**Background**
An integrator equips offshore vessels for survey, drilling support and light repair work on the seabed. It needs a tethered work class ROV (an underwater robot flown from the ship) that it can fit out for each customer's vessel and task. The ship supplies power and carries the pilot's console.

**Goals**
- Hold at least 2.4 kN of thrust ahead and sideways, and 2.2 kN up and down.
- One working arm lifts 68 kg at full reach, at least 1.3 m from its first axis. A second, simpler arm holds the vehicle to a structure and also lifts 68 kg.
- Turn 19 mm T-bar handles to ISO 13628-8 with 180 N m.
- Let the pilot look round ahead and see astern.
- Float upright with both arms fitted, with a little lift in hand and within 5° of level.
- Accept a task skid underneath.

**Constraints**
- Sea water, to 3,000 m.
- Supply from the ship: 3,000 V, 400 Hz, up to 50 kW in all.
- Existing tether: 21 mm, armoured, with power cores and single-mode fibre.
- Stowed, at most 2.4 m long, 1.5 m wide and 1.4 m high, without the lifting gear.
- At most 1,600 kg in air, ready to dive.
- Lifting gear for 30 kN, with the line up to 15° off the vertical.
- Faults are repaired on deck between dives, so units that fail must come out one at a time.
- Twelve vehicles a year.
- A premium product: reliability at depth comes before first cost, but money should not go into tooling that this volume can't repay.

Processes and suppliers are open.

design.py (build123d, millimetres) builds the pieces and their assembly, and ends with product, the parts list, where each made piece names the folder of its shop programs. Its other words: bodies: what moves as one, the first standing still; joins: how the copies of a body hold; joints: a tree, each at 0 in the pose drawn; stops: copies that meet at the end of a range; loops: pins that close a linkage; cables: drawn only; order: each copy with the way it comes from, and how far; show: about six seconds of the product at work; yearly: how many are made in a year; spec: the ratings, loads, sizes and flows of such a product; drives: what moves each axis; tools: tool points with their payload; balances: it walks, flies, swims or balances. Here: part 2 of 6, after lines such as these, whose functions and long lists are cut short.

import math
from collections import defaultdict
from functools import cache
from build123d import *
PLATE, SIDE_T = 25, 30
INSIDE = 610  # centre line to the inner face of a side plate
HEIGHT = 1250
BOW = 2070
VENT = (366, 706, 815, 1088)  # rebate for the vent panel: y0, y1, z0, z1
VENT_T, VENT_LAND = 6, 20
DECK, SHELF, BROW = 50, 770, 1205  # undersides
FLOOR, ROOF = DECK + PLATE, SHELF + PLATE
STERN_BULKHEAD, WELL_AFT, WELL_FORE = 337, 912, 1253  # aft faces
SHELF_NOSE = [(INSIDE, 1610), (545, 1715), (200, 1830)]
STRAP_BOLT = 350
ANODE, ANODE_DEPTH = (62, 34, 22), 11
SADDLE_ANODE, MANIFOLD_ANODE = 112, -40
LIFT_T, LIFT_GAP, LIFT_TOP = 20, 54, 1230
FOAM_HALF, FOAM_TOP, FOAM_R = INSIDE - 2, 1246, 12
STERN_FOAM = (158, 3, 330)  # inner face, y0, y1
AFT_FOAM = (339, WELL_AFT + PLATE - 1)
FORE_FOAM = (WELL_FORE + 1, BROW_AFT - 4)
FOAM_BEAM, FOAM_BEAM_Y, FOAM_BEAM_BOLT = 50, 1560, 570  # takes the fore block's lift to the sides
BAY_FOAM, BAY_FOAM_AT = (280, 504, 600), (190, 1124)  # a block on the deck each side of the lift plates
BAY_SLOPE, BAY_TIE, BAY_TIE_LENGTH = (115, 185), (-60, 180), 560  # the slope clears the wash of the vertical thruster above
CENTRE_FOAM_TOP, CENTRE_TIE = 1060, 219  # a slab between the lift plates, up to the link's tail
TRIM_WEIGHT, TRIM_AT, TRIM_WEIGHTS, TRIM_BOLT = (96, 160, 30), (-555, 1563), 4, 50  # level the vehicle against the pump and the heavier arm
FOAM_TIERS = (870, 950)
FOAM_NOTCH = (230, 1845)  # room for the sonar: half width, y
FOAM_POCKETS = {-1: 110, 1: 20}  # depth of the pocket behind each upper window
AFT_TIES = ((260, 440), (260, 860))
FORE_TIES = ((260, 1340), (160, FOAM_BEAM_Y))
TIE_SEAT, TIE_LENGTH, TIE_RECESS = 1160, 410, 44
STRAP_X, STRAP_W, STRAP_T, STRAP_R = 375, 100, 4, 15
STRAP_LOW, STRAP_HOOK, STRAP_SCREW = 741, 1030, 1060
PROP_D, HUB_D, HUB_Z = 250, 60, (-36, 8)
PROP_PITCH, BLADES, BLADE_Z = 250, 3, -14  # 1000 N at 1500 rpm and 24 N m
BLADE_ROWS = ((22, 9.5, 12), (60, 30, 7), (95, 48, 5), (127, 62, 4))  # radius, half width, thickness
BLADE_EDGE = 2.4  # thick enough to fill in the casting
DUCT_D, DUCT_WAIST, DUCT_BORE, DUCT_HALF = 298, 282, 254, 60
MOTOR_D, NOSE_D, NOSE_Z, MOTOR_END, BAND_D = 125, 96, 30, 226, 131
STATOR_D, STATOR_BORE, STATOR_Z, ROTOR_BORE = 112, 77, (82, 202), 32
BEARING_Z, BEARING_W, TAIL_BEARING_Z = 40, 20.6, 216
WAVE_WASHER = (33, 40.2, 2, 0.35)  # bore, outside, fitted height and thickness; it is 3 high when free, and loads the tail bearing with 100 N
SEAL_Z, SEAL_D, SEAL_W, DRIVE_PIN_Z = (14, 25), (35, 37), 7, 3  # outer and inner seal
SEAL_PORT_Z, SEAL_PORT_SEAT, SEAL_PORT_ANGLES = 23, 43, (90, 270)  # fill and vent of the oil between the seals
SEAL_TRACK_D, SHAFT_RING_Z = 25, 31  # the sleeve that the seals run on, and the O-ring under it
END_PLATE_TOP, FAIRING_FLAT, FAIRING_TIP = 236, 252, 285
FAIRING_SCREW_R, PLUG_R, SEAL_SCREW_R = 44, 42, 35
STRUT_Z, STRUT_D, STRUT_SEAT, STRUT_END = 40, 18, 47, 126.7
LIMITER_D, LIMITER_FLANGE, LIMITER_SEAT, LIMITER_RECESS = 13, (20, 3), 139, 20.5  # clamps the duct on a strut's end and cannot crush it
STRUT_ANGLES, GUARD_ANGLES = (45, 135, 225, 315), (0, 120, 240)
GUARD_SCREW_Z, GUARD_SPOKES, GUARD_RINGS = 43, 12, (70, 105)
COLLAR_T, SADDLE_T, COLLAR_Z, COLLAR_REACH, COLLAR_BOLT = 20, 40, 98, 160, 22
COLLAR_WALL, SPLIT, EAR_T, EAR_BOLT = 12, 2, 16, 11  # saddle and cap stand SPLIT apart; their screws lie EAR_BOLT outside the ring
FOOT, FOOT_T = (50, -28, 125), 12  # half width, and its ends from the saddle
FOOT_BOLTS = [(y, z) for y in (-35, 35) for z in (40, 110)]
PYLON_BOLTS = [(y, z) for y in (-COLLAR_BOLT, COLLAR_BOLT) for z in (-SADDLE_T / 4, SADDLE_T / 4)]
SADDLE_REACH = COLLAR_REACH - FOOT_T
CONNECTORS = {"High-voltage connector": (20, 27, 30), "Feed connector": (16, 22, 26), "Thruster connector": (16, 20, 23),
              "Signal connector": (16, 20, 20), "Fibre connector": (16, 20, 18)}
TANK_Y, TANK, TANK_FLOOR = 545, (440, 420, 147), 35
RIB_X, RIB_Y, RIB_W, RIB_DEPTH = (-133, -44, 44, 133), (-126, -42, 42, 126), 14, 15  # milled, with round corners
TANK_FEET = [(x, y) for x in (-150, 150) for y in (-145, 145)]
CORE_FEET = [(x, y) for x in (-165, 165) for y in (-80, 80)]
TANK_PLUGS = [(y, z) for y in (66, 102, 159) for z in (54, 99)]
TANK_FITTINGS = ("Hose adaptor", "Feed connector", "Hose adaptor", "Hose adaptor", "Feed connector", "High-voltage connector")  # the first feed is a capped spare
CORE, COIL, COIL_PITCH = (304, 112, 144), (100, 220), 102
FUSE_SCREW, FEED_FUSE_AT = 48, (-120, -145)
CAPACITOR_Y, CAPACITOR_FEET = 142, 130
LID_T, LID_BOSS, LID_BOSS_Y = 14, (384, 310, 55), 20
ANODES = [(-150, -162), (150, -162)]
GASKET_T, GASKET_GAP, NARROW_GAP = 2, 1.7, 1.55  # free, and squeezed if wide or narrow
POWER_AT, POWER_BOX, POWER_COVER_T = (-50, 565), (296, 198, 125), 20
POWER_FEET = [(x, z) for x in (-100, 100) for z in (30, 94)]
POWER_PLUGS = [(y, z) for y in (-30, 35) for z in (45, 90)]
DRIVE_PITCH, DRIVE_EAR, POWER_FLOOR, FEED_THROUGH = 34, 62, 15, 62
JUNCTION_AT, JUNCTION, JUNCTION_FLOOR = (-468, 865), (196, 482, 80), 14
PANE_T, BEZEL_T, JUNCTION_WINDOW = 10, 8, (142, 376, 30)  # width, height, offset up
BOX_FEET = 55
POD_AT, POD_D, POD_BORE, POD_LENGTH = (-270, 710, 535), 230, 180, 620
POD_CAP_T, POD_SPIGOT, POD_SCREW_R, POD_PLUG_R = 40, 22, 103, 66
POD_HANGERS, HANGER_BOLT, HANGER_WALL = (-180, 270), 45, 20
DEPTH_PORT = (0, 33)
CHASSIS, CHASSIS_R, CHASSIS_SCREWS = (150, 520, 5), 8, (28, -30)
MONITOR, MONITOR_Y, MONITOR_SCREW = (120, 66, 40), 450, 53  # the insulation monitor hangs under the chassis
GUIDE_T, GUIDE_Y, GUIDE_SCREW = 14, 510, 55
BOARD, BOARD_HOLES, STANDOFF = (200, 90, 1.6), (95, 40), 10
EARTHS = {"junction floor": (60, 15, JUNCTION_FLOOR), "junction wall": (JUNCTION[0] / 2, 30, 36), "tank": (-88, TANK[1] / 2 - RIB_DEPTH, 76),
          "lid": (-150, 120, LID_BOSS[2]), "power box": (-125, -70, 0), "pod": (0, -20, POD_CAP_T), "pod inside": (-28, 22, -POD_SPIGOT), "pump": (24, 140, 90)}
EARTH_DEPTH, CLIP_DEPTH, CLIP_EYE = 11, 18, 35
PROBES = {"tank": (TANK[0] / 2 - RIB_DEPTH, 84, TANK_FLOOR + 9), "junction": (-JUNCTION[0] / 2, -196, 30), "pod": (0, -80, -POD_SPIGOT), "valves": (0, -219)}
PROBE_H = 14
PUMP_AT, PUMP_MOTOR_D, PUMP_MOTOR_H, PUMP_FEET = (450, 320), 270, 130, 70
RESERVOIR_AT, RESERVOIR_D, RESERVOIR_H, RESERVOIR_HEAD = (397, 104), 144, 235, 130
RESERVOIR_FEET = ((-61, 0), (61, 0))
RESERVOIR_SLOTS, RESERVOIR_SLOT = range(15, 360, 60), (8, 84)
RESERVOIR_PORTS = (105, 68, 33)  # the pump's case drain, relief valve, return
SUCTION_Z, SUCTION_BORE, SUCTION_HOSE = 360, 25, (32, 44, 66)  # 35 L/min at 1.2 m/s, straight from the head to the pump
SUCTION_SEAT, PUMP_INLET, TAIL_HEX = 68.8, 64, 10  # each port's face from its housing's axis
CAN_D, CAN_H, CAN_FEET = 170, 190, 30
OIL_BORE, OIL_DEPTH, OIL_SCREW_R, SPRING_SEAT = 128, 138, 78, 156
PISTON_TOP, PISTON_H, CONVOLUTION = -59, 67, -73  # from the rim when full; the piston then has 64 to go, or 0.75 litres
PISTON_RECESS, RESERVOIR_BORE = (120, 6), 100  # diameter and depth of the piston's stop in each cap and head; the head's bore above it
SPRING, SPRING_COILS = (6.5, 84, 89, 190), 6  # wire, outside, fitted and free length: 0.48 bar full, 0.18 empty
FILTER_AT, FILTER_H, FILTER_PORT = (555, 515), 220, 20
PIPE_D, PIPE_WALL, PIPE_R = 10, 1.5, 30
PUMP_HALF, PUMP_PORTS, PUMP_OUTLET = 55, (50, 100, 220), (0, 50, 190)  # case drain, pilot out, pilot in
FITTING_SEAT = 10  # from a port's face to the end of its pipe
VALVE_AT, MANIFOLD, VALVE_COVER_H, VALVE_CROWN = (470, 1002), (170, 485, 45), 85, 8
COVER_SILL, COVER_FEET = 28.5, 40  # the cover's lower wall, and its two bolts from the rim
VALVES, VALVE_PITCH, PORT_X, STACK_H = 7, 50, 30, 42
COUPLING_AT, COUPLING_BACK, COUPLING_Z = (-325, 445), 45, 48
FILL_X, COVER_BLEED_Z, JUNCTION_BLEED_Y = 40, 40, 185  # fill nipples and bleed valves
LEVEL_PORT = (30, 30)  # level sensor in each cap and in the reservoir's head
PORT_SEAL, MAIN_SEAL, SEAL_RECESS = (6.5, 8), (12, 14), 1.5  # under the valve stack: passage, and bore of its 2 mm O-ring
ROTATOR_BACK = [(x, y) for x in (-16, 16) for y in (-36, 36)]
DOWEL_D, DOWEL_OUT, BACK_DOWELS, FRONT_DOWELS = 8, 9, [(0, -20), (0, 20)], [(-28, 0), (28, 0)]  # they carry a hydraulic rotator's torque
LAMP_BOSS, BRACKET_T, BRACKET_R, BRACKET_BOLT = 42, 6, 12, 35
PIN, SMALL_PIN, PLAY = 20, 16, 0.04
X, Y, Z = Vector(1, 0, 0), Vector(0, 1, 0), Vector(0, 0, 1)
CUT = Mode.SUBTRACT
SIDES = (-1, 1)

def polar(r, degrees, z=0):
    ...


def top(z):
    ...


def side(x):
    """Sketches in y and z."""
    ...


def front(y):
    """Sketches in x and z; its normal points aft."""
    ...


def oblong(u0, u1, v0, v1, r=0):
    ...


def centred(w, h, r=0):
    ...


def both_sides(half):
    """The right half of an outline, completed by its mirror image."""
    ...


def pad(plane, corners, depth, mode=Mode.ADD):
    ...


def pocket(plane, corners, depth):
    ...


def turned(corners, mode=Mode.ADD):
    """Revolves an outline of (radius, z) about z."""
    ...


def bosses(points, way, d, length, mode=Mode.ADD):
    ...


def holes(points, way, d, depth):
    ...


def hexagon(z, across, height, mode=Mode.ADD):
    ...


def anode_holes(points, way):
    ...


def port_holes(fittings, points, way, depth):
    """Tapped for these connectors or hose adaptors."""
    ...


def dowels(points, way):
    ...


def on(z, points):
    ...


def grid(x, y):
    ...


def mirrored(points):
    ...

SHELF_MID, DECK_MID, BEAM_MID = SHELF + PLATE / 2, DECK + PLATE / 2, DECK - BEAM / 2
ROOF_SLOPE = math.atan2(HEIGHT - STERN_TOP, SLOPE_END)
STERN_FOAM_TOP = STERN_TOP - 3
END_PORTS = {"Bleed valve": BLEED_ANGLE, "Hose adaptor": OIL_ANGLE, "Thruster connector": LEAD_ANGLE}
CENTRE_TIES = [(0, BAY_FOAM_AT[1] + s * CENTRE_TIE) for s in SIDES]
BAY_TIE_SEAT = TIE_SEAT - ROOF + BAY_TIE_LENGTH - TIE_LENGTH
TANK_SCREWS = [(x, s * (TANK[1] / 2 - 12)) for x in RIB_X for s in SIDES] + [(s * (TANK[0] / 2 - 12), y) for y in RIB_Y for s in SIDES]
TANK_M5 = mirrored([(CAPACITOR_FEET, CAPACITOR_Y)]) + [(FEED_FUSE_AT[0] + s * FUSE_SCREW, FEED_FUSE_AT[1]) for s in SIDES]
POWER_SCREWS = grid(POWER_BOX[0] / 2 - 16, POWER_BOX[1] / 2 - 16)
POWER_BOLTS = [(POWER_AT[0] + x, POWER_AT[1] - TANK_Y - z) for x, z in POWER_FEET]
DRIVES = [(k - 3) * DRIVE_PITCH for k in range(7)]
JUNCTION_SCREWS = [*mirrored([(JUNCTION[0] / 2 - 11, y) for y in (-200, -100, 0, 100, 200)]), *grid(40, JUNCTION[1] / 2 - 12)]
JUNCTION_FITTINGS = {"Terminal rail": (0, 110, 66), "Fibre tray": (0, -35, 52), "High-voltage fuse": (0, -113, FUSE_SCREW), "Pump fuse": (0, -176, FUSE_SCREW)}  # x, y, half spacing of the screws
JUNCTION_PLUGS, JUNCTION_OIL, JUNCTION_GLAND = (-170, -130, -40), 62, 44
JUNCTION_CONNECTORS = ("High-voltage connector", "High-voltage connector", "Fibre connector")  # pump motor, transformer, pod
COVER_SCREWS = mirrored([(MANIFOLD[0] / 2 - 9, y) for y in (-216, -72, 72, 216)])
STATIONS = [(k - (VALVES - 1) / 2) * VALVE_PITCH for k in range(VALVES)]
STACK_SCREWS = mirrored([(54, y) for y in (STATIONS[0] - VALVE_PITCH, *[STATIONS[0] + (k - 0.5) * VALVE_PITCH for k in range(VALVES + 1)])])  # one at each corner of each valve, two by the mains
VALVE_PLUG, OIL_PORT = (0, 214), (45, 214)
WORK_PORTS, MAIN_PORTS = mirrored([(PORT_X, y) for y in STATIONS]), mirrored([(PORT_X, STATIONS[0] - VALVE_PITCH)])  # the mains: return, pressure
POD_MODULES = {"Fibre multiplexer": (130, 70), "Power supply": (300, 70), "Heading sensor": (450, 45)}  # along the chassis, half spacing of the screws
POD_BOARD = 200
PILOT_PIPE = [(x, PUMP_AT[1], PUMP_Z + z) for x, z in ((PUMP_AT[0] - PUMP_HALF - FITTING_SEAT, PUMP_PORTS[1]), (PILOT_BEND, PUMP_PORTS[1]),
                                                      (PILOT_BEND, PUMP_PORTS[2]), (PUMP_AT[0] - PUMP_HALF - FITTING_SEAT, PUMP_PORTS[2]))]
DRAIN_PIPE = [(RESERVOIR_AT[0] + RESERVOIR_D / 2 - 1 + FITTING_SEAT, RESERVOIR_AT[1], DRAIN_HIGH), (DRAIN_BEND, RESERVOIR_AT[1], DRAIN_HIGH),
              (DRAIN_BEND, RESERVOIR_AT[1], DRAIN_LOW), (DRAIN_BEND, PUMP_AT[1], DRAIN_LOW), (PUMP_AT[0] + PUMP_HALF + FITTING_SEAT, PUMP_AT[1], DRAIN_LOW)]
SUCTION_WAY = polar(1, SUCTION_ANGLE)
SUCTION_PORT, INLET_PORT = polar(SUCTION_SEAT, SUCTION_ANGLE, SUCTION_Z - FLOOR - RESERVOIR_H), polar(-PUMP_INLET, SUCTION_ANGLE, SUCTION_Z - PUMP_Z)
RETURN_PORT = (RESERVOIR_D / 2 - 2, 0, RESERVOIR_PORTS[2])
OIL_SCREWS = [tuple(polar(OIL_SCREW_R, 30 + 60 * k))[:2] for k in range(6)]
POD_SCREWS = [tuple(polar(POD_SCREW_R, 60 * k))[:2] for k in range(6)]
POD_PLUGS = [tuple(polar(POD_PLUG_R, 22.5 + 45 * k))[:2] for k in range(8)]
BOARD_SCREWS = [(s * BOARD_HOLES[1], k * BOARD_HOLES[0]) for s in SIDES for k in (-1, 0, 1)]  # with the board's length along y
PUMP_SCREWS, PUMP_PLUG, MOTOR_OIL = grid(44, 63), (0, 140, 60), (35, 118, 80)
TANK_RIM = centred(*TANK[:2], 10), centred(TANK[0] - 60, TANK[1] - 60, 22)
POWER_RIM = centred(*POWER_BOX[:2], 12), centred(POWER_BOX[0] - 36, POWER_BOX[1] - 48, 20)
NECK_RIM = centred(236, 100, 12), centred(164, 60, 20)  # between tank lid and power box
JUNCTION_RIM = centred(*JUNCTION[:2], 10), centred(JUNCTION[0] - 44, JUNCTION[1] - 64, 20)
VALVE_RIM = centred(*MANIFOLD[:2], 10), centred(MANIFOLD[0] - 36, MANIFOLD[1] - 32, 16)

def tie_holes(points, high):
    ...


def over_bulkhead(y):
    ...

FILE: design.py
def make_aft_foam():
    y0, y1 = AFT_FOAM
    with BuildPart() as block:
        pad(top(ROOF), oblong(-FOAM_HALF, FOAM_HALF, y0, y1, FOAM_R), FOAM_TOP - ROOF)
        fillet(block.faces().sort_by(Axis.Z)[-1].edges(), FOAM_R)
        over_bulkhead(STERN_BULKHEAD)
        over_bulkhead(WELL_AFT)
        for s in SIDES:
            pocket(side(s * FOAM_HALF), oblong(VENT[0] + VENT_LAND, VENT[1] - VENT_LAND, ROOF - 30, VENT[3] - 10, 25), -s * FOAM_POCKETS[s])
        tie_holes(mirrored(AFT_TIES), FOAM_TOP)
    return block.part


def make_fore_foam():
    y0, y1 = FORE_FOAM
    half, back = FOAM_NOTCH
    with BuildPart() as block:
        pad(top(ROOF), oblong(-FOAM_HALF, FOAM_HALF, y0, y1, FOAM_R), FOAM_TOP - ROOF)
        fillet(block.faces().sort_by(Axis.Z)[-1].edges(), FOAM_R)
        for tier, ahead in zip(FOAM_TIERS, (-5, 30)):  # two steps follow the nose of the shelf
            nose = [(x + 5, y + ahead, 0 if x == INSIDE else 60) for x, y in SHELF_NOSE]
            pocket(top(ROOF), both_sides([(INSIDE + 5, BOW), *nose]), tier - ROOF)
        pocket(front(back), oblong(-half, half, ROOF, HEIGHT), back - y1)
        over_bulkhead(WELL_FORE)
        pocket(top(ROOF), oblong(-INSIDE, INSIDE, FOAM_BEAM_Y - FOAM_BEAM / 2 - 1, FOAM_BEAM_Y + FOAM_BEAM / 2 + 1), FOAM_BEAM)
        tie_holes(mirrored(FORE_TIES), FOAM_TOP)
    return block.part


def make_bay_foam():
    """Its slope faces +x."""
    (w, d, h), (run, fall) = BAY_FOAM, BAY_SLOPE
    ties = [(BAY_TIE[0], s * BAY_TIE[1]) for s in SIDES]
    with BuildPart() as block:
        pad(front(d / 2), [(-w / 2, 0), (w / 2, 0), (w / 2, h - fall, FOAM_R), (w / 2 - run, h, FOAM_R), (-w / 2, h, FOAM_R)], d)
        holes(on(0, ties), Z, 22, h)
        holes(on(BAY_TIE_SEAT, ties), Z, TIE_RECESS, h - BAY_TIE_SEAT)
    return block.part


def make_centre_foam():
    """Its tie bolts bear on its two shoulders."""
    thick, seat = LIFT_GAP - 4, FLOOR + BAY_TIE_SEAT
    (y0, y1), aft, fore = [BAY_FOAM_AT[1] + s * BAY_FOAM[1] / 2 for s in SIDES], WELL_AFT + PLATE + 3, WELL_FORE - 3
    with BuildPart() as slab:
        pad(side(-thick / 2), [(y0, FLOOR), (y1, FLOOR), (y1, seat), (fore, seat, FOAM_R), (fore, CENTRE_FOAM_TOP, FOAM_R), (aft, CENTRE_FOAM_TOP, FOAM_R),
                               (aft, seat, FOAM_R), (y0, seat)], thick)
        holes(on(FLOOR, CENTRE_TIES), Z, 22, BAY_TIE_SEAT)
    return slab.part


def make_trim_weight():
    w, d, h = TRIM_WEIGHT
    with BuildPart() as slab:
        pad(top(0), centred(w, d, 10), h)
        holes([(0, s * TRIM_BOLT, 0) for s in SIDES], Z, 13.5, h)
    return slab.part


def strap_corners():
    """Inside corners of a strap, from the cross plate over a stern block to the bulkhead."""
    y0, y1 = 0, STERN_BULKHEAD - STRAP_T
    height = lambda y: STERN_FOAM_TOP + (y - STERN_FOAM[1]) * math.tan(ROOF_SLOPE)
    return [(y0, STRAP_LOW), (y0, height(y0)), (y1, height(y1)), (y1, STRAP_HOOK)]


def strap(s):
    a, b, c, d = strap_corners()
    lift, tilt = STRAP_T / math.cos(ROOF_SLOPE), STRAP_T * math.tan(ROOF_SLOPE)
    with BuildPart() as band:
        pad(side(-STRAP_W / 2), [a, (*b, STRAP_R), (*c, STRAP_R), d, (d[0] + STRAP_T, d[1]), (c[0] + STRAP_T, c[1] + lift + tilt, STRAP_R + STRAP_T),
                                 (b[0] - STRAP_T, b[1] + lift - tilt, STRAP_R + STRAP_T), (a[0] - STRAP_T, a[1])], STRAP_W)
        holes([(s * (STRAP_BOLT - STRAP_X), 0, SHELF_MID)], -Y, 11, STRAP_T)
        holes([(t * STRAP_W / 4, d[0], STRAP_SCREW) for t in SIDES], Y, 4, STRAP_T)
    return band.part


def make_port_strap():
    return strap(-1)


def make_starboard_strap():
    return strap(1)


# ---------------------------------------------------------------- thruster


def make_motor_housing():
    r, nose, seat = MOTOR_D / 2, NOSE_D / 2, STATOR_D / 2 + 0.04  # the stator is bonded in
    with BuildPart() as housing:
        turned([(24.5, NOSE_Z), (nose, NOSE_Z), (nose, 55), (r, 69, 10), (r, MOTOR_END - 5), (BAND_D / 2, MOTOR_END - 4), (BAND_D / 2, MOTOR_END),
                (seat + 0.7, MOTOR_END), (seat, MOTOR_END - 2), (seat, STATOR_Z[0]), (seat - 4, STATOR_Z[0]), (seat - 4, 70), (19, 70),
                (19, BEARING_Z + BEARING_W), (23.5, BEARING_Z + BEARING_W), (23.5, NOSE_Z + 2)])
        holes([polar(SEAL_SCREW_R, a, NOSE_Z) for a in GUARD_ANGLES], Z, 5, 13)
        for a in STRUT_ANGLES:
            holes([polar(nose, a, STRUT_Z)], -polar(1, a), STRUT_D + 0.5, nose - STRUT_SEAT)
            holes([polar(nose, a, STRUT_Z)], -polar(1, a), 8, 21)
    return housing.part


def make_end_plate():
    """The 6203's outer ring slides in its seat, so that only the 3204 locates the shaft."""
    spigot, groove = STATOR_D / 2, STATOR_D / 2 - 2.35
    z0, shoulder = MOTOR_END - 12, TAIL_BEARING_Z + 12 + WAVE_WASHER[2]
    with BuildPart() as plate:
        turned([(20.5, z0), (spigot - 1, z0), (spigot, z0 + 1), (spigot, z0 + 3.5), (groove, z0 + 3.5), (groove, z0 + 7.5), (spigot, z0 + 7.5), (spigot, MOTOR_END),
                (BAND_D / 2, MOTOR_END), (BAND_D / 2, MOTOR_END + 4), (MOTOR_D / 2, MOTOR_END + 5), (MOTOR_D / 2, END_PLATE_TOP), (0, END_PLATE_TOP),
                (0, shoulder + 1), (16, shoulder + 1), (16, shoulder), (20.02, shoulder), (20.02, z0 + 0.5)])
        holes([polar(FAIRING_SCREW_R, a, END_PLATE_TOP) for a in STRUT_ANGLES], -Z, 5, 14)
        port_holes(END_PORTS, [polar(PLUG_R, a, z0) for a in END_PORTS.values()], Z, END_PLATE_TOP - z0)
    return plate.part


def make_fairing():
    r = MOTOR_D / 2 - 0.5
    screws = [polar(FAIRING_SCREW_R, a, FAIRING_FLAT) for a in STRUT_ANGLES]
    with BuildPart() as fairing:
        turned([(0, END_PLATE_TOP), (r, END_PLATE_TOP), (r, END_PLATE_TOP + 8), (r - 5, FAIRING_FLAT), (28, FAIRING_FLAT), (23, FAIRING_TIP, 8), (0, FAIRING_TIP)])
        holes(screws, -Z, 5.5, FAIRING_FLAT - END_PLATE_TOP)
        holes(screws, -Z, 9.5, 5)
        holes([polar(PLUG_R, a, FAIRING_FLAT) for a in END_PORTS.values()], -Z, 25, FAIRING_FLAT - END_PLATE_TOP)
    return fairing.part


def make_seal_cap():
    """Takes two shaft seals back to back, each against a shoulder. The space between them is filled with oil and plugged, so that it takes on the sea's pressure"""
    spigot, z0, (outer, inner) = 23.46, HUB_Z[1] + 2, [d / 2 for d in SEAL_D]
    screws = [polar(SEAL_SCREW_R, a, z0) for a in GUARD_ANGLES]
    with BuildPart() as cap:
        turned([(13.5, z0), (42, z0), (NOSE_D / 2, NOSE_Z - 4), (NOSE_D / 2, NOSE_Z), (spigot, NOSE_Z), (spigot, 34), (21.9, 34), (21.9, 36.8), (spigot, 36.8),
                (spigot, BEARING_Z - 0.6), (spigot - 0.5, BEARING_Z - 0.1), (inner + 0.5, BEARING_Z - 0.1), (inner, BEARING_Z - 1.6), (inner, SEAL_Z[1]),
                (outer + 0.3, SEAL_Z[1]), (outer, SEAL_Z[1] - 0.5), (outer, SEAL_Z[0]), (13.5, SEAL_Z[0])])
        holes(screws, Z, 5.5, NOSE_Z - z0)
        holes(screws, Z, 9.5, 9)
        for a in SEAL_PORT_ANGLES:
            seat = polar(SEAL_PORT_SEAT, a, SEAL_PORT_Z)
            holes([seat], polar(1, a), 11, 6)
            holes([seat], -polar(1, a), 5, 10)
            holes([seat], -polar(1, a), 2.5, SEAL_PORT_SEAT - outer + 1)
    return cap.part


def make_thruster_shaft():
    """Seats for a 3204 and a 6203 bearing; ahead of the 3204 it is smaller, so that the bearing slides on free"""
    z0, shoulder, seat, nose = HUB_Z[0] + 2, BEARING_Z + BEARING_W, ROTOR_BORE / 2 - 0.02, 10 - PLAY / 2
    groove = [(nose, SHAFT_RING_Z - 1.1), (8.8, SHAFT_RING_Z - 1.1), (8.8, SHAFT_RING_Z + 1.1), (nose, SHAFT_RING_Z + 1.1)]
    with BuildPart() as shaft:
        turned([(0, z0), (9, z0), (nose, z0 + 3), *groove, (nose, BEARING_Z - 1), (10, BEARING_Z), (10, shoulder), (13, shoulder),
                (13, STATOR_Z[0] - 6), (18, STATOR_Z[0] - 6), (18, STATOR_Z[0]), (seat, STATOR_Z[0]), (seat, STATOR_Z[1]), (11, STATOR_Z[1] + 5), (11, TAIL_BEARING_Z),
                (8.5, TAIL_BEARING_Z), (8.5, TAIL_BEARING_Z + 11.5), (8, TAIL_BEARING_Z + 12), (0, TAIL_BEARING_Z + 12)])
        holes([(0, 0, z0)], Z, 8, 22)
        holes([(-10, 0, DRIVE_PIN_Z)], X, 6, 20)
    return shaft.part


def make_seal_sleeve():
    """The seals' track, ground and hard-chromed. The propeller's screw clamps hub, sleeve and bearing against the shaft's shoulder"""
    r, z0, z1 = SEAL_TRACK_D / 2, HUB_Z[1], BEARING_Z
    with BuildPart() as sleeve:
        turned([(10, z0), (r - 0.5, z0), (r, z0 + 1.5), (r, z1 - 1.5), (r - 0.5, z1), (10.4, z1), (10, z1 - 1.2)])
    return sleeve.part


def blade_slope(r):
    return PROP_PITCH / (2 * math.pi * r)


def blade_section(r, half, thick):
    drop, edge = half * blade_slope(r), BLADE_EDGE / 2
    with BuildSketch(side(r)) as section:
        with BuildLine():
            back = Bezier((-half, BLADE_Z - drop + edge), (0, BLADE_Z + thick - edge), (half, BLADE_Z + drop + edge))
            face = Bezier((half, BLADE_Z + drop - edge), (0, BLADE_Z - thick + edge), (-half, BLADE_Z - drop - edge))
            Line(back @ 1, face @ 0)
            Line(face @ 1, back @ 0)
        make_face()
    return section.sketch


def propeller_casting():
    with BuildPart() as blade:
        loft([blade_section(*row) for row in BLADE_ROWS])
        Cylinder(PROP_D / 2, 4 * DUCT_HALF, mode=Mode.INTERSECT)
    with BuildPart() as casting:
        bosses([(0, 0, HUB_Z[0])], Z, HUB_D, HUB_Z[1] - HUB_Z[0])
        with PolarLocations(0, BLADES):
            add(blade.part)
        fillet([e for e in casting.edges() if all(abs(math.hypot(p.X, p.Y) - HUB_D / 2) < 0.01 and HUB_Z[0] + 0.1 < p.Z < HUB_Z[1] - 0.1 for p in e.positions((0, 0.5, 1)))], 2)
        pocket(top(DRIVE_PIN_Z - 4.5), centred(40, 6.6, 2), 2 * HUB_Z[1])  # takes the drive pin, which stands clear of its floor
        fillet(casting.faces().filter_by(Plane.XY).sort_by(Axis.Z)[1].edges(), 1)
    return casting.part


def make_propeller():
    with BuildPart() as propeller:
        add(propeller_casting())
        holes([(0, 0, HUB_Z[0])], Z, 20, HUB_Z[1] - HUB_Z[0])
    return propeller.part


def make_spinner():
    with BuildPart() as spinner:
        turned([(4.5, 0), (HUB_D / 2, 0), (HUB_D / 2, 4), (17, 30, 8), (7.5, 30), (7.5, 16), (4.5, 16)])
    return spinner.part


def make_duct():
    half = [(DUCT_BORE / 2, 52, 10), (DUCT_D / 2 - 10, DUCT_HALF), (DUCT_D / 2, DUCT_HALF, 2), (DUCT_D / 2, DUCT_HALF - 4), (DUCT_WAIST / 2, DUCT_HALF - 10, 6)]
    with BuildPart() as duct:
        turned([*half, *[(c[0], -c[1], *c[2:]) for c in reversed(half)]])
        for a in STRUT_ANGLES:
            holes([polar(DUCT_D / 2, a, STRUT_Z)], -polar(1, a), LIMITER_D + 0.1, 26)
            holes([polar(LIMITER_SEAT, a, STRUT_Z)], polar(1, a), LIMITER_RECESS, 10)
        for a in GUARD_ANGLES:
            holes([polar(DUCT_D / 2, a, s * GUARD_SCREW_Z) for s in SIDES], -polar(1, a), 4.5, 26)
    return duct.part


def make_duct_strut():
    length = STRUT_END - STRUT_SEAT
    with BuildPart() as strut:
        turned([(4.5, 0), (STRUT_D / 2 - 0.5, 0), (STRUT_D / 2, 0.5), (STRUT_D / 2, length - 0.5), (STRUT_D / 2 - 0.5, length), (4.5, length)])
    return strut.part


def make_duct_limiter():
    """The flange bears on z = 0; the sleeve points to -z."""
    r, (flange, thick), length = LIMITER_D / 2, LIMITER_FLANGE, LIMITER_SEAT - STRUT_END
    with BuildPart() as limiter:
        turned([(4.5, -length), (r - 0.3, -length), (r, 0.3 - length), (r, 0), (flange / 2, 0), (flange / 2, thick - 0.5), (flange / 2 - 0.5, thick), (4.5, thick)])
    return limiter.part


def make_guard():
    inner, bore = GUARD_RINGS[0], DUCT_BORE / 2
    with BuildPart() as guard:
        with BuildSketch(top(DUCT_HALF)):
            for r in reversed(GUARD_RINGS):
                Circle(r + 2)
                Circle(r - 2, mode=CUT)
            with PolarLocations((inner + bore + 14) / 2, GUARD_SPOKES):
                Rectangle(bore + 14 - inner, 4)
        extrude(amount=6)
        with BuildSketch(top(GUARD_SCREW_Z - 5)):
            with PolarLocations(bore - 5, len(GUARD_ANGLES)):
                Rectangle(14, 11)
            Circle(bore, mode=Mode.INTERSECT)
        extrude(amount=DUCT_HALF + 11 - GUARD_SCREW_Z)
        for a in GUARD_ANGLES:
            holes([polar(bore + 1, a, GUARD_SCREW_Z)], -polar(1, a), 3.3, 15)
    return guard.part


def collar_half(bore, wall, reach=0, bolts=(), thick=COLLAR_T):
    """Half a ring toward +x, with an ear at each end. A saddle has a pylon out to reach, and tapped ears."""
    r = bore / 2 + wall
    with BuildPart() as half:
        with BuildSketch(top(-thick / 2)) as flat:
            Circle(r)
            RectangleRounded(2 * EAR_T, 2 * (r + EAR_BOLT + 11), 4)
            if reach:
                Rectangle(reach, 2 * max(bolts)[0] + 26, align=(Align.MIN, Align.CENTER))
            fillet([v for v in flat.vertices() if abs(math.hypot(v.X, v.Y) - r) < 0.01 and v.X > 1 and abs(v.Y) > 1], 6.5)
            Circle(bore / 2, mode=CUT)
            with Locations((SPLIT / 2, 0)):
                Rectangle(2 * r, 4 * r, align=(Align.MAX, Align.CENTER), mode=CUT)
        extrude(amount=thick)
        holes([(0, s * (r + EAR_BOLT), 0) for s in SIDES], X, 8 if reach else 9, EAR_T)
        if reach:
            holes([(reach, y, z) for y, z in bolts], -X, 10, 30)
    return half.part


def make_saddle():
    with BuildPart() as saddle:
        add(collar_half(MOTOR_D, COLLAR_WALL, SADDLE_REACH, PYLON_BOLTS, SADDLE_T))
        anode_holes([(SADDLE_ANODE, 0, SADDLE_T / 2)], -Z)
    return saddle.part


def make_saddle_cap():
    return collar_half(MOTOR_D, COLLAR_WALL)


def make_pod_hanger():
    return collar_half(POD_D, HANGER_WALL, SHELF - POD_AT[2], mirrored([(HANGER_BOLT, 0)]))


def make_hanger_cap():
    return collar_half(POD_D, HANGER_WALL)


def make_thruster_foot():
    """Spreads the moment of the thrust into the plate that carries it."""
    half, low, high = FOOT
    with BuildPart() as foot:
        pad(side(0), oblong(-half, half, low, high, 10), FOOT_T)
        holes([(0, y, z) for y, z in PYLON_BOLTS], X, 11, FOOT_T)
        holes([(0, y, z) for y, z in FOOT_BOLTS], X, 10, FOOT_T)
    return foot.part


def make_stator():
    z0, z1 = STATOR_Z
    r, bore = STATOR_D / 2, STATOR_BORE / 2
    with BuildPart() as stator:
        turned([(bore, z0), (bore + 2, z0), (bore + 2, z0 - 9, 3), (r - 6, z0 - 9, 3), (r - 6, z0), (r, z0), (r, z1), (r - 6, z1), (r - 6, z1 + 8, 3),
                (bore + 2, z1 + 8, 3), (bore + 2, z1), (bore, z1)])
    return stator.part


def ring(bore, outside, width):
    with BuildPart() as part:
        turned(oblong(bore / 2, outside / 2, 0, width))
    return part.part


def make_rotor():
    return ring(ROTOR_BORE, STATOR_BORE - 2, STATOR_Z[1] - STATOR_Z[0])


def make_band_clamp():
    r, crest = MOTOR_D / 2, BAND_D / 2
    with BuildPart() as band:
        turned([(r, -6), (crest + 1.2, -5.5, 1), (crest + 1.2, 5.5, 1), (r, 6), (r, 5), (crest, 4), (crest, -4), (r, -5)])
        for y in (-11, 8):
            pad(top(-5), oblong(crest, crest + 14, y, y + 3), 10)
        bosses([(crest + 8, -26, 0)], Y, 6, 42)
        bosses([(crest + 8, -16, 0)], Y, 10, 5)
    return band.part


def make_shaft_seal(d):
    r = d / 2
    with BuildPart() as seal:
        turned([(SEAL_TRACK_D / 2, 0), (r, 0), (r, SEAL_W), (r - 1.5, SEAL_W), (r - 1.5, 2), (14, 2), (14, 6), (SEAL_TRACK_D / 2, 5)])
    return seal.part


def make_wave_washer():
    """A split ring that springs out and clings in its bore, so that it stays in the end plate while that is put on."""
    bore, outside, height, thick = WAVE_WASHER
    waves = [(x, -0.1 if k % 2 else height + 0.1 - thick) for k, crest in enumerate((-18, -12.5, 0, 12.5, 18)) for x in (crest - 1, crest + 1)]
    waves = [(-outside / 2, waves[0][1]), *waves[1:-1], (outside / 2, waves[-1][1])]
    with BuildPart() as washer:
        turned(oblong(bore / 2, outside / 2, -1, height + 1))
        pad(front(outside / 2), [*waves, *[(x, z + thick) for x, z in reversed(waves)]], outside, Mode.INTERSECT)
        pocket(top(-1), oblong(0, outside, -1, 1), height + 2)
    return washer.part


def make_seal_screw():
    with BuildPart() as screw:
        turned([*shank(5, 6), (4.75, 0), (4.75, 2.8, 2), (0, 2.8)])
        hexagon(1, 3, 3, CUT)
    return screw.part


# ---------------------------------------------------------------- electrical housings


def make_transformer_tank():
    w, d, h = TANK
    with BuildPart() as tank:
        pad(top(0), TANK_RIM[0], h)
        pocket(top(TANK_FLOOR), TANK_RIM[1], h)
        for s in SIDES:
            for ribs, half, wall, sign in ((RIB_X, w / 2, front(s * d / 2), s), (RIB_Y, d / 2, side(s * w / 2), -s)):
                stations = [RIB_DEPTH + 3 - half, *ribs, half - RIB_DEPTH - 3]
                for a, b in zip(stations, stations[1:]):
                    pocket(wall, oblong(a + RIB_W / 2, b - RIB_W / 2, 16, h - 14, 7), sign * RIB_DEPTH)
        holes(on(h, TANK_SCREWS), -Z, 8, 22)
        holes(on(0, TANK_FEET), Z, 10, 28)
        holes(on(TANK_FLOOR, CORE_FEET), -Z, 8, 22)
        holes(on(TANK_FLOOR, TANK_M5), -Z, 5, 12)
        port_holes(TANK_FITTINGS, [(RIB_DEPTH - w / 2, y, z) for y, z in TANK_PLUGS], X, 20)
        holes([PROBES["tank"]], -X, 14, 20)
        holes([EARTHS["tank"]], -Y, 6, EARTH_DEPTH)
    return tank.part

def make_tank_lid():
    w, d, h = LID_BOSS
    with BuildPart() as lid:
        pad(top(0), centred(*TANK[:2], 10), LID_T)
        pad(top(0), oblong(-w / 2, w / 2, LID_BOSS_Y - d / 2, LID_BOSS_Y + d / 2, 14), h)
        pocket(top(0), oblong(LID_T - w / 2, w / 2 - LID_T, LID_BOSS_Y + LID_T - d / 2, LID_BOSS_Y - LID_T + d / 2, 16), h - LID_T)
        holes(on(0, TANK_SCREWS + POWER_BOLTS), Z, 9, h)
        holes([(POWER_AT[0], POWER_AT[1] - TANK_Y - FEED_THROUGH, 0)], Z, 24, h)
        holes([*on(LID_T, ANODES), EARTHS["lid"]], -Z, 6, EARTH_DEPTH)
    return lid.part


def gasket(outside, inside, screws, d):
    with BuildPart() as sheet:
        pad(top(0), outside, GASKET_T)
        pocket(top(0), inside, GASKET_T)
        holes(on(0, screws), Z, d, GASKET_T)
    return sheet.part


def make_tank_gasket():
    return gasket(*TANK_RIM, TANK_SCREWS, 9)


def make_power_gasket():
    """Narrow, so that four screws squeeze it evenly."""
    w, h = POWER_BOX[0] - 36, POWER_BOX[1] - 48
    with BuildPart() as sheet:
        pad(top(0), centred(w + 12, h + 12, 26), GASKET_T)
        bosses(on(0, POWER_SCREWS), Z, 26, GASKET_T)
        pocket(top(0), POWER_RIM[1], GASKET_T)
        holes(on(0, POWER_SCREWS), Z, 9, GASKET_T)
    return sheet.part


def make_neck_gasket():
    return gasket(*NECK_RIM, [(x, z - FEED_THROUGH) for x, z in POWER_FEET], 9)


def make_junction_gasket():
    return gasket(*JUNCTION_RIM, JUNCTION_SCREWS, 6.6)


def make_valve_gasket():
    return gasket(*VALVE_RIM, COVER_SCREWS, 6.6)


def make_power_box():
    w, h, d = POWER_BOX
    with BuildPart() as box:
        pad(top(0), POWER_RIM[0], d)
        pocket(top(POWER_FLOOR), POWER_RIM[1], d)
        holes(on(d, POWER_SCREWS), -Z, 8, 22)
        holes(on(POWER_FLOOR, [(x, s * DRIVE_EAR) for x in DRIVES for s in SIDES]), -Z, 5, 12)
        holes([(x, -h / 2, z) for x, z in POWER_FEET], Y, 8, 20)
        holes([(0, -h / 2, FEED_THROUGH)], Y, 24, 24)
        holes([(0, h / 2, FEED_THROUGH)], -Y, 14, 24)
        holes([EARTHS["power box"]], Z, 6, EARTH_DEPTH)
        for s in SIDES:
            holes([(s * w / 2, y, z) for y, z in POWER_PLUGS], -s * X, 16, 18)
    return box.part


def make_power_cover():
    with BuildPart() as cover:
        pad(top(0), POWER_RIM[0], POWER_COVER_T)
        holes(on(0, POWER_SCREWS), Z, 9, POWER_COVER_T)
        holes(on(POWER_COVER_T, POWER_SCREWS), -Z, 14, 7)
    return cover.part


def make_junction_box():
    w, h, d = JUNCTION
    with BuildPart() as box:
        pad(top(0), JUNCTION_RIM[0], d)
        pocket(top(JUNCTION_FLOOR), JUNCTION_RIM[1], d)
        holes(on(d, JUNCTION_SCREWS), -Z, 6, 20)
        holes([(x + s * half, y, JUNCTION_FLOOR) for x, y, half in JUNCTION_FITTINGS.values() for s in SIDES], -Z, 5, 11)
        holes([(s * BOX_FEET, -h / 2, d / 2) for s in SIDES], Y, 10, 28)
        holes([(0, h / 2, JUNCTION_GLAND)], -Y, 32, 32)
        holes([(s * JUNCTION_OIL, h / 2, 34) for s in SIDES], -Y, 14, 42)
        port_holes(JUNCTION_CONNECTORS, [(w / 2, y, 36) for y in JUNCTION_PLUGS], -X, 22)
        holes([(w / 2, JUNCTION_BLEED_Y, 36)], -X, 14, 22)
        holes([PROBES["junction"]], X, 14, 28)
        holes([EARTHS["junction floor"]], -Z, 6, EARTH_DEPTH)
        holes([EARTHS["junction wall"]], -X, 6, EARTH_DEPTH)
    return box.part


def make_junction_window():
    with BuildPart() as pane:
        pad(top(0), JUNCTION_RIM[0], PANE_T)
        holes(on(0, JUNCTION_SCREWS), Z, 8, PANE_T)
    return pane.part


def make_junction_bezel():
    w, h, up = JUNCTION_WINDOW
    with BuildPart() as bezel:
        pad(top(0), JUNCTION_RIM[0], BEZEL_T)
        pocket(top(0), oblong(-w / 2, w / 2, up - h / 2, up + h / 2, 35), BEZEL_T)
        holes(on(0, JUNCTION_SCREWS), Z, 6.6, BEZEL_T)
    return bezel.part


def make_pod_tube():
    r, bore, seat = POD_D / 2, POD_BORE / 2, POD_BORE / 2 + 1
    end = [(r, 1), (r - 1, 0), (seat + 1, 0), (seat, 3), (seat, POD_SPIGOT + 3), (bore, POD_SPIGOT + 3)]
    with BuildPart() as tube:
        turned([*end, *[(x, POD_LENGTH - z) for x, z in reversed(end)]])
        holes(on(0, POD_SCREWS), Z, 6, 18)
        holes(on(POD_LENGTH, POD_SCREWS), -Z, 6, 18)
    return tube.part


def pod_cap():
    r, spigot = POD_D / 2, POD_BORE / 2 + 0.95
    turned([(0, -POD_SPIGOT), (spigot - 1, -POD_SPIGOT), (spigot, 1 - POD_SPIGOT), (spigot, -15), (spigot - 3.15, -15), (spigot - 3.15, -10), (spigot, -10), (spigot, 0),
            (r - 1, 0), (r, 1), (r, POD_CAP_T, 4), (0, POD_CAP_T)])
    holes(on(0, POD_SCREWS), Z, 6.6, POD_CAP_T)
    holes(on(POD_CAP_T, POD_SCREWS), -Z, 11, 7)


def make_pod_blank_cap():
    with BuildPart() as cap:
        pod_cap()
        holes([(0, 0, POD_CAP_T)], -Z, 16, 18)  # vent valve
        holes([(0, 0, POD_CAP_T)], -Z, 11, POD_CAP_T + POD_SPIGOT)
    return cap.part


def make_pod_connector_cap():
    with BuildPart() as cap:
        pod_cap()
        holes(on(POD_CAP_T, [*POD_PLUGS, DEPTH_PORT]), -Z, 16, 18)
        holes(on(POD_CAP_T, [*POD_PLUGS, DEPTH_PORT]), -Z, 11, POD_CAP_T + POD_SPIGOT)
        holes([EARTHS["pod"]], -Z, 6, EARTH_DEPTH)
        holes([EARTHS["pod inside"], PROBES["pod"]], Z, 6, EARTH_DEPTH)
        holes([(s * CHASSIS_SCREWS[0], CHASSIS_SCREWS[1], -POD_SPIGOT) for s in SIDES], Z, 6, 16)
    return cap.part


def angle_section(length, drop, thick, r):
    """A bent strip: one leg along +u with its top on v = 0, the other hanging at u = 0."""
    return [(0, 0, r + thick), (0, -drop), (thick, -drop), (thick, -thick, r), (length, -thick), (length, 0)]


def make_pod_chassis():
    w, length, t = CHASSIS
    with BuildPart() as tray:
        pad(side(-45), angle_section(30, 45, t, CHASSIS_R), 90)
        pad(top(-t), oblong(-w / 2, w / 2, 20, length, 6), t)
        holes([(s * CHASSIS_SCREWS[0], 0, CHASSIS_SCREWS[1]) for s in SIDES], Y, 6.6, t)
        holes([(0, y + s * half, 0) for y, half in POD_MODULES.values() for s in SIDES], -Z, 5.5, t)
        holes(on(0, mirrored([(GUIDE_SCREW, GUIDE_Y), (MONITOR_SCREW, MONITOR_Y)])), -Z, 5.5, t)
        holes([(x, POD_BOARD + y, 0) for x, y in BOARD_SCREWS], -Z, 3, t)
    return tray.part


def make_chassis_guide():
    """Carries the far end of the chassis in the pod's bore."""
    r, t = POD_BORE / 2 - 0.5, CHASSIS[2]
    with BuildPart() as guide:
        with BuildSketch(front(GUIDE_T / 2)):
            Circle(r)
            with Locations((0, -t)):
                Rectangle(2 * r, 2 * r, align=(Align.CENTER, Align.MIN), mode=CUT)
        extrude(amount=GUIDE_T)
        holes([(s * GUIDE_SCREW, 0, -t) for s in SIDES], -Z, 5, 15)
    return guide.part


def make_node_board():
    with BuildPart() as board:
        pad(top(0), centred(*BOARD[:2]), BOARD[2])
        holes([(y, x, 0) for x, y in BOARD_SCREWS], Z, 3.2, BOARD[2])
    return board.part


def footed(body, foot, screws, d, r=4):
    """A bought module: its body (w, d, h) on a foot (w, d, thickness) with screw holes."""
    pad(top(0), centred(*foot[:2], r), foot[2])
    pad(top(0), centred(*body[:2], r), body[2])
    holes(on(0, screws), Z, d, foot[2])


def make_transformer():
    with BuildPart() as unit:
        footed(CORE, (356, 200, 8), CORE_FEET, 9)
        for x in (-COIL_PITCH, 0, COIL_PITCH):
            pad(top(26), oblong(x - COIL[0] / 2, x + COIL[0] / 2, -COIL[1] / 2, COIL[1] / 2, 30), CORE[2] - 52)
    return unit.part


def make_capacitor():
    with BuildPart() as unit:
        footed((230, 58, 90), (280, 58, 4), mirrored([(CAPACITOR_FEET, 0)]), 5.5, 12)
    return unit.part


def make_thruster_drive():
    with BuildPart() as unit:
        footed((30, 104, 92), (30, 2 * DRIVE_EAR + 16, 4), [(0, s * DRIVE_EAR) for s in SIDES], 5.5, 3)
    return unit.part


def make_terminal_rail():
    half = JUNCTION_FITTINGS["Terminal rail"][2]
    with BuildPart() as unit:
        footed((104, 150, 14), (2 * half + 14, 150, 4), mirrored([(half, 0)]), 5.5)
        for x in (-32, 32):
            for y in range(-63, 64, 18):
                pad(top(14), oblong(x - 18, x + 18, y - 7, y + 7), 24)
    return unit.part


def make_fibre_tray():
    half = JUNCTION_FITTINGS["Fibre tray"][2]
    with BuildPart() as unit:
        footed((40, 20, 6), (2 * half + 14, 24, 4), mirrored([(half, 0)]), 5.5)
        turned([(0, 0), (44, 0), (44, 34, 4), (36, 34), (36, 26), (0, 26)])
    return unit.part


def make_fuse():
    with BuildPart() as unit:
        footed((80, 60, 12), (2 * FUSE_SCREW + 14, 60, 4), mirrored([(FUSE_SCREW, 0)]), 5.5)
        bosses([(-38, y, 20) for y in (-20, 0, 20)], X, 18, 76)
    return unit.part


def pod_module(name, width, height):
    half = POD_MODULES[name][1]
    with BuildPart() as unit:
        pad(top(0), centred(width, 2 * half + 20, 4), height)
        holes([(0, s * half, 0) for s in SIDES], Z, 5, 10)
    return unit.part


def make_multiplexer():
    return pod_module("Fibre multiplexer", 100, 45)


def make_power_supply():
    return pod_module("Power supply", 110, 62)


def make_heading_sensor():
    return pod_module("Heading sensor", 70, 50)


def make_insulation_monitor():
    with BuildPart() as unit:
        pad(top(0), centred(*MONITOR[:2], 4), MONITOR[2])
        holes(on(0, mirrored([(MONITOR_SCREW, 0)])), Z, 5, 10)
    return unit.part


def make_connector(kind):
    """Bulkhead socket with its keyed plug and locking sleeve; the thread points to -z."""
    thread, across, shell = CONNECTORS[kind]
    neck = min(across, shell) / 2 - 1.5
    with BuildPart() as unit:
        turned([*shank(thread, 12), (thread / 2, 9), (neck, 10), (neck, 14), (shell / 2, 14), (shell / 2, 32), (8, 34), (7.5, 46), (0, 46)])
        hexagon(0, across, 9)
    return unit.part


def port_fitting(thread, across, d, height):
    """A hexagon with a round body on it; the thread points to -z."""
    with BuildPart() as unit:
        turned([*shank(thread, 12), (d / 2, 0), (d / 2, height, 1), (0, height)])
        hexagon(0, across, 6)
    return unit.part


def make_depth_sensor():
    return port_fitting(16, 24, 22, 38)


def make_vent_valve():
    return port_fitting(16, 24, 20, 22)


def make_level_sensor():
    return port_fitting(14, 19, 15, 28)


def make_water_probe():
    return port_fitting(14, 19, 12, PROBE_H)


def make_leak_probe():
    with BuildPart() as probe:
        turned([*shank(6, 8), (4.5, 0), (4.5, PROBE_H, 1), (0, PROBE_H)])
        hexagon(0, 10, 4)
    return probe.part


def make_earth_stud():
    with BuildPart() as unit:
        turned([*shank(6, 8), (6.5, 0), (6.5, 2), (3, 2), (3, 16), (0, 16)])
        hexagon(2, 10, 9)
    return unit.part


def make_clip(eye, bore, thread):
    """The cable runs along y."""
    with BuildPart() as clip:
        turned([*shank(6, thread), (7, 0), (7, 3), (4, 3), (4, eye - bore / 2 - 2), (0, eye - bore / 2 - 2)])
        bosses([(0, -6, eye)], Y, bore + 8, 12)
        holes([(0, -6, eye)], Y, bore, 12)
    return clip.part


def make_tether_gland():
    with BuildPart() as unit:
        turned([(10.6, -16), (16, -16), (16, 0), (18, 0), (18, 30, 4), (13, 44), (10.6, 44)])
        hexagon(0, 38, 12)
        holes([(0, 0, -16)], Z, 21.2, 60)
    return unit.part


def make_anode():
    with BuildPart() as block:
        pad(top(0), centred(*ANODE[:2], 5), ANODE[2])
        chamfer(block.faces().sort_by(Axis.Z)[-1].edges(), 3)
        holes([(0, 0, 0)], Z, 6.6, ANODE[2])
        holes([(0, 0, ANODE[2])], -Z, 12, 10)
    return block.part


def make_beacon():
    with BuildPart() as unit:
        pad(top(0), centred(40, 70, 6), 60)
        with BuildSketch(front(55)):
            with Locations((0, 96)):
                Circle(46)
        extrude(amount=110)
        fillet(unit.faces().sort_by(Axis.Y)[-1].edges(), 24)
        holes([(0, 0, 0)], Z, 10, 28)
    return unit.part


# ---------------------------------------------------------------- hydraulics


def oil_rim(height):
    """The upper end of a spring housing, from its outside edge over the diaphragm's seat to the spring's."""
    r, recess = OIL_BORE / 2, SPRING[1] / 2 + 1
    return [(71.5, height), (71.5, height - 1.2), (r, height - 1.2), (r, height - OIL_DEPTH), (recess, height - OIL_DEPTH), (recess, height - SPRING_SEAT), (0, height - SPRING_SEAT)]


def make_compensator_body():
    r = CAN_D / 2
    with BuildPart() as can:
        turned([(0, 0), (55, 0), (55, 40), (r, 40, 4), (r, CAN_H), *oil_rim(CAN_H)])
        holes(on(CAN_H, OIL_SCREWS), -Z, 6, 20)
        holes([(s * CAN_FEET, 0, 0) for s in SIDES], Z, 10, 28)
        holes([(0, 0, 0)], Z, 10.5, CAN_H - SPRING_SEAT)  # lets the sea in behind the piston
    return can.part


def make_compensator_cap():
    r, (recess, stop) = CAN_D / 2, PISTON_RECESS
    with BuildPart() as cap:
        turned([(recess / 2, 0, 1), (r, 0), (r, 22, 3), (0, 22), (0, stop), (recess / 2, stop)])
        holes(on(0, OIL_SCREWS), Z, 6.6, 22)
        holes(on(0, [(0, 0), (-FILL_X, 0), LEVEL_PORT]), Z, 14, 22)
    return cap.part


def make_oil_piston():
    r, seat = OIL_BORE / 2 - 6, SPRING[2] - SPRING_SEAT
    with BuildPart() as piston:
        turned([(0, PISTON_TOP), (r, PISTON_TOP, 3), (r, PISTON_TOP - PISTON_H), (SPRING[1] / 2 + 1, PISTON_TOP - PISTON_H), (SPRING[1] / 2 + 1, seat), (0, seat)])
    return piston.part


def make_oil_spring():
    wire, outside, fitted, _ = SPRING
    return ring(outside - 2 * wire, outside, fitted)


def make_diaphragm():
    r = OIL_BORE / 2
    with BuildPart() as diaphragm:
        turned([(71, -1.2), (71, 0.3), (r - 1, 0.3), (r - 1, CONVOLUTION + 1, 1.9), (r - 5, CONVOLUTION + 1, 1.9), (r - 5, PISTON_TOP + 1, 4), (0, PISTON_TOP + 1),
                (0, PISTON_TOP), (r - 6, PISTON_TOP, 3), (r - 6, CONVOLUTION, 2.9), (r, CONVOLUTION, 2.9), (r, -1.2)])
    return diaphragm.part


def make_reservoir_body():
    r, (slot_w, slot_h) = RESERVOIR_D / 2, RESERVOIR_SLOT
    web = RESERVOIR_H - SPRING_SEAT - 10
    with BuildPart() as body:
        turned([(50, 0), (r, 0), (r, RESERVOIR_H - 16), (90, RESERVOIR_H - 16), (90, RESERVOIR_H), *oil_rim(RESERVOIR_H)[:-1], (12, web + 10), (12, web), (50, web)])
        holes(on(RESERVOIR_H, OIL_SCREWS), -Z, 6, 16)
        holes(on(0, RESERVOIR_FEET), Z, 10, 28)
        with BuildSketch(*[Plane(polar(49, a), x_dir=Z, z_dir=polar(1, a)) for a in RESERVOIR_SLOTS]):
            SlotOverall(2 * slot_h, slot_w)
        extrude(amount=r - 48, mode=CUT)
    return body.part


def make_reservoir_head():
    """As in a compensator's cap, the piston ends its stroke in a recess, flat against a stop face."""
    r, (recess, stop), bore, wall = RESERVOIR_D / 2, PISTON_RECESS, RESERVOIR_BORE / 2, 24
    with BuildPart() as head:
        turned([(recess / 2, 0, 1), (90, 0), (90, 14), (r, 14), (r, RESERVOIR_HEAD - 2, 4), (62, RESERVOIR_HEAD - 2), (60, RESERVOIR_HEAD), (0, RESERVOIR_HEAD),
                (0, RESERVOIR_HEAD - 12), (bore, RESERVOIR_HEAD - 12), (bore, stop, 1), (recess / 2, stop)])
        holes(on(0, OIL_SCREWS), Z, 6.6, 14)
        holes([(r, 0, z) for z in RESERVOIR_PORTS[:2]], -X, 16, wall)
        holes([(r, 0, z) for z in RESERVOIR_PORTS[:2]], -X, 25, 1.1)
        for port, way, thread, seat in ((RETURN_PORT, X, 22, 32), (SUCTION_PORT, SUCTION_WAY, 33, 42)):
            holes([port], -way, thread, wall)
            holes([port], way, seat, 4)
        holes(on(RESERVOIR_HEAD, [(0, 0), LEVEL_PORT]), -Z, 14, 12)
    return head.part


def make_pump_motor():
    r = PUMP_MOTOR_D / 2
    fins = [c for k in range(10) for c in ((r - 22 - 3 * k, 34 + 7 * k), (r - 2 - 3.5 * k, 34 + 7 * k), (r - 2 - 3.5 * k, 37 + 7 * k), (r - 25 - 3 * k, 37 + 7 * k))]
    with BuildPart() as motor:
        turned([(0, 0), (r, 0), (r, 14), (r - 22, 14), *fins, (83, PUMP_MOTOR_H), (0, PUMP_MOTOR_H)])
        bosses([polar(r - 12, 15 + 30 * k, 14) for k in range(12)], Z, 13, 14)
        pad(front(PUMP_PLUG[1]), oblong(-35, 35, 30, 102, 8), 60)  # terminal box
        holes([PUMP_PLUG], -Y, 20, 16)
        holes([MOTOR_OIL], -X, 14, 16)
        holes([EARTHS["pump"]], -Y, 6, EARTH_DEPTH)
        holes(on(0, grid(PUMP_FEET, PUMP_FEET)), Z, 10, 28)
        holes(on(PUMP_MOTOR_H, PUMP_SCREWS), -Z, 8, 20)
    return motor.part


def make_pump():
    h = PUMP_HALF
    with BuildPart() as pump:
        pad(top(0), centred(2 * h + 4, 146, 12), 14)
        pad(top(14), centred(2 * h, 100, 28), 136)
        pad(top(150), centred(2 * h, 100, 14), 86)
        for x in (-22, 0, 22):
            pad(top(14), oblong(x - 4, x + 4, -58, 58, 3), 136)
        pad(top(160), oblong(-h - 60, -h + 20, -52, -20, 6), 38)  # pressure regulator
        bosses([(-h - 105, -36, 179)], X, 26, 50)
        bosses([(x, -50, 215) for x in (-22, 22)], -Y, 20, 9)
        bosses([INLET_PORT], SUCTION_WAY, 50, PUMP_INLET)
        holes([INLET_PORT], SUCTION_WAY, 33, 30)
        holes(on(0, PUMP_SCREWS), Z, 9, 14)
        holes([(h, 0, PUMP_PORTS[0])], -X, 16, 16)
        holes([(-h, 0, z) for z in PUMP_PORTS[1:]], X, 16, 16)
        holes([PUMP_OUTLET], -Y, 22, 16)
    return pump.part


def make_filter():
    ports = [(0, s * FILTER_PORT) for s in SIDES]
    with BuildPart() as housing:
        turned([(0, 0), (34, 0, 4), (34, FILTER_H - 55), (0, FILTER_H - 55)])
        pad(top(FILTER_H - 55), centred(72, 80, 10), 55)
        holes(on(FILTER_H, ports), -Z, 22, 16)
        holes(on(0, ports), Z, 10, 28)
    return housing.part


def make_pipe_fitting():
    with BuildPart() as fitting:
        bosses([(0, 0, -12)], Z, 16, 38)
        hexagon(0, 20, 8)
        hexagon(11, 19, 15)
        holes([(0, 0, -12)], Z, 7, 38)
        holes([(0, 0, FITTING_SEAT)], Z, PIPE_D, 16)
    return fitting.part


def make_hose_adaptor():
    with BuildPart() as fitting:
        turned([(0, -12), (7, -12), (7, 20), (7.5, 20), (7.5, 32), (0, 32)])
        hexagon(0, 19, 7)
        hexagon(10, 17, 10)
        holes([(0, 0, -12)], Z, 7, 44)
    return fitting.part


def make_main_adaptor():
    with BuildPart() as fitting:
        turned([(0, -12), (11, -12), (11, 24), (12, 24), (12, 40), (0, 40)])
        hexagon(0, 27, 9)
        hexagon(12, 27, 12)
        holes([(0, 0, -12)], Z, 13, 52)
    return fitting.part


def make_hose_tail():
    r = SUCTION_HOSE[0] / 2
    with BuildPart() as tail:
        turned([*shank(33, 12), (r, TAIL_HEX), (r, 34), (r + 0.5, 34), (r - 1, 40), (0, 40)])
        bosses([(0, 0, 0)], Z, 40, 4)
        hexagon(4, 36, TAIL_HEX - 4)
        holes([(0, 0, -12)], Z, SUCTION_BORE, 52)
    return tail.part


def make_hose_clamp():
    r = SUCTION_HOSE[1] / 2
    with BuildPart() as clamp:
        turned(oblong(r - 0.2, r + 0.5, -6, 6))
        bosses([(r + 5, -12, 0)], Y, 10, 26)
    return clamp.part


def make_blanking_plug():
    return port_fitting(14, 19, 17, 8)


def make_bleed_valve():
    return port_fitting(14, 19, 12, 16)


def make_fill_nipple():
    return port_fitting(14, 19, 12, 24)


def make_relief_valve():
    with BuildPart() as valve:
        turned([(0, -12), (8, -12), (8, 0), (10, 0), (10, 10), (15, 10), (15, 56), (9, 58), (9, 78), (0, 78)])
        hexagon(0, 21, 9)
    return valve.part


def make_fill_coupling():
    with BuildPart() as coupling:
        turned([(0, -14), (8, -14), (8, 0), (13, 0), (13, 36), (19, 38), (19, 50), (16, 50), (16, 56), (19, 56), (19, 68), (16, 68), (16, 74), (19, 74), (19, 88), (11, 88), (11, 70), (0, 70)])
        hexagon(0, 30, 14)
    return coupling.part


def make_coupling_bracket():
    t = BRACKET_T
    with BuildPart() as bracket:
        pad(side(-28), [(COUPLING_BACK + t - u, -v, *r) for u, v, *r in angle_section(100, 76, t, BRACKET_R)], 56)
        holes([(0, 0, 0)], Z, 11, t)
        holes([(0, COUPLING_BACK, COUPLING_Z)], Y, 17, t)
    return bracket.part


def pipe(points):
    with BuildPart() as tube:
        with BuildLine() as path:
            FilletPolyline(*[Vector(p) - Vector(points[0]) for p in points], radius=PIPE_R)
        with BuildSketch(side(0)):
            Circle(PIPE_D / 2)
            Circle(PIPE_D / 2 - PIPE_WALL, mode=CUT)
        sweep(path=path.line)
    return tube.part


def make_pilot_pipe():
    return pipe(PILOT_PIPE)


def make_drain_pipe():
    return pipe(DRAIN_PIPE)


def make_manifold():
    w, h, t = MANIFOLD
    with BuildPart() as block:
        pad(top(0), VALVE_RIM[0], t)
        holes(on(0, COVER_SCREWS), Z, 6.6, t)
        for ports, thread, (passage, ring_bore) in ((WORK_PORTS, 14, PORT_SEAL), (MAIN_PORTS, 22, MAIN_SEAL)):
            holes(on(0, ports), Z, thread, 18)
            holes(on(0, ports), Z, passage, t)
            holes(on(t, ports), -Z, ring_bore + 4, SEAL_RECESS)
        holes(on(0, [OIL_PORT]), Z, 14, 18)
        holes(on(0, [OIL_PORT]), Z, PORT_SEAL[0], t)
        anode_holes([(MANIFOLD_ANODE, h / 2, t / 2)], -Y)
        holes(on(0, [VALVE_PLUG]), Z, 16, 18)
        holes(on(0, [VALVE_PLUG]), Z, 11, t)
        holes(on(t, STACK_SCREWS), -Z, 8, 20)
        holes(on(t, [PROBES["valves"]]), -Z, 6, EARTH_DEPTH)
    return block.part


def make_valve_cover():
    """The part of a pack that is bolted to the deck. With the eight screws out, the manifold slides forward on its hoses,
    and brings valves and board into the side window. Water gathers in the sump between the feet"""
    (x, y, r), sill = VALVE_RIM[1][2], COVER_SILL - MANIFOLD[1] / 2
    with BuildPart() as cover:
        pad(top(0), VALVE_RIM[0], VALVE_COVER_H)
        pocket(top(0), both_sides([(18, -y, r), (36, sill, r), (x, sill, r), (x, y, r)]), VALVE_COVER_H - VALVE_CROWN)
        holes([(s * BOX_FEET, -MANIFOLD[1] / 2, COVER_FEET) for s in SIDES], Y, 10, COVER_SILL - 3)
        holes(on(0, COVER_SCREWS), Z, 6, 20)
        holes([(0, MANIFOLD[1] / 2, COVER_BLEED_Z)], -Y, 14, 16)
    return cover.part


def make_valve_stack():
    with BuildPart() as stack:
        pad(top(0), oblong(-62, 62, -212, 202, 8), 10)
        for y in STATIONS:
            pad(top(10), oblong(-45, 45, y - 20, y + 20), STACK_H - 10)
        pad(top(10), oblong(-45, 45, -212, STATIONS[0]), 20)  # inlet block
        bosses([(-62, y, 26) for y in STATIONS], X, 28, 124)
        holes(on(0, WORK_PORTS), Z, PORT_SEAL[0], 10)
        holes(on(0, MAIN_PORTS), Z, MAIN_SEAL[0], 20)
        holes(on(0, STACK_SCREWS), Z, 9, 10)
        holes(on(STACK_H, BOARD_SCREWS), -Z, 3, 8)
    return stack.part


# ---------------------------------------------------------------- cameras and lamps


def rotator_case(d, length, dowelled):
    r = d / 2
    with BuildPart() as case:
        turned([(0, 0), (r, 0, 2), (r, 24), (r - 2, 24), (r - 2, length - 24), (r, length - 24), (r, length, 2), (20.05, length), (20.05, length - 40), (0, length - 40)])
        holes(on(0, ROTATOR_BACK), Z, 8, 18)
        if dowelled:
            dowels(on(0, BACK_DOWELS), -Z)
    return case.part
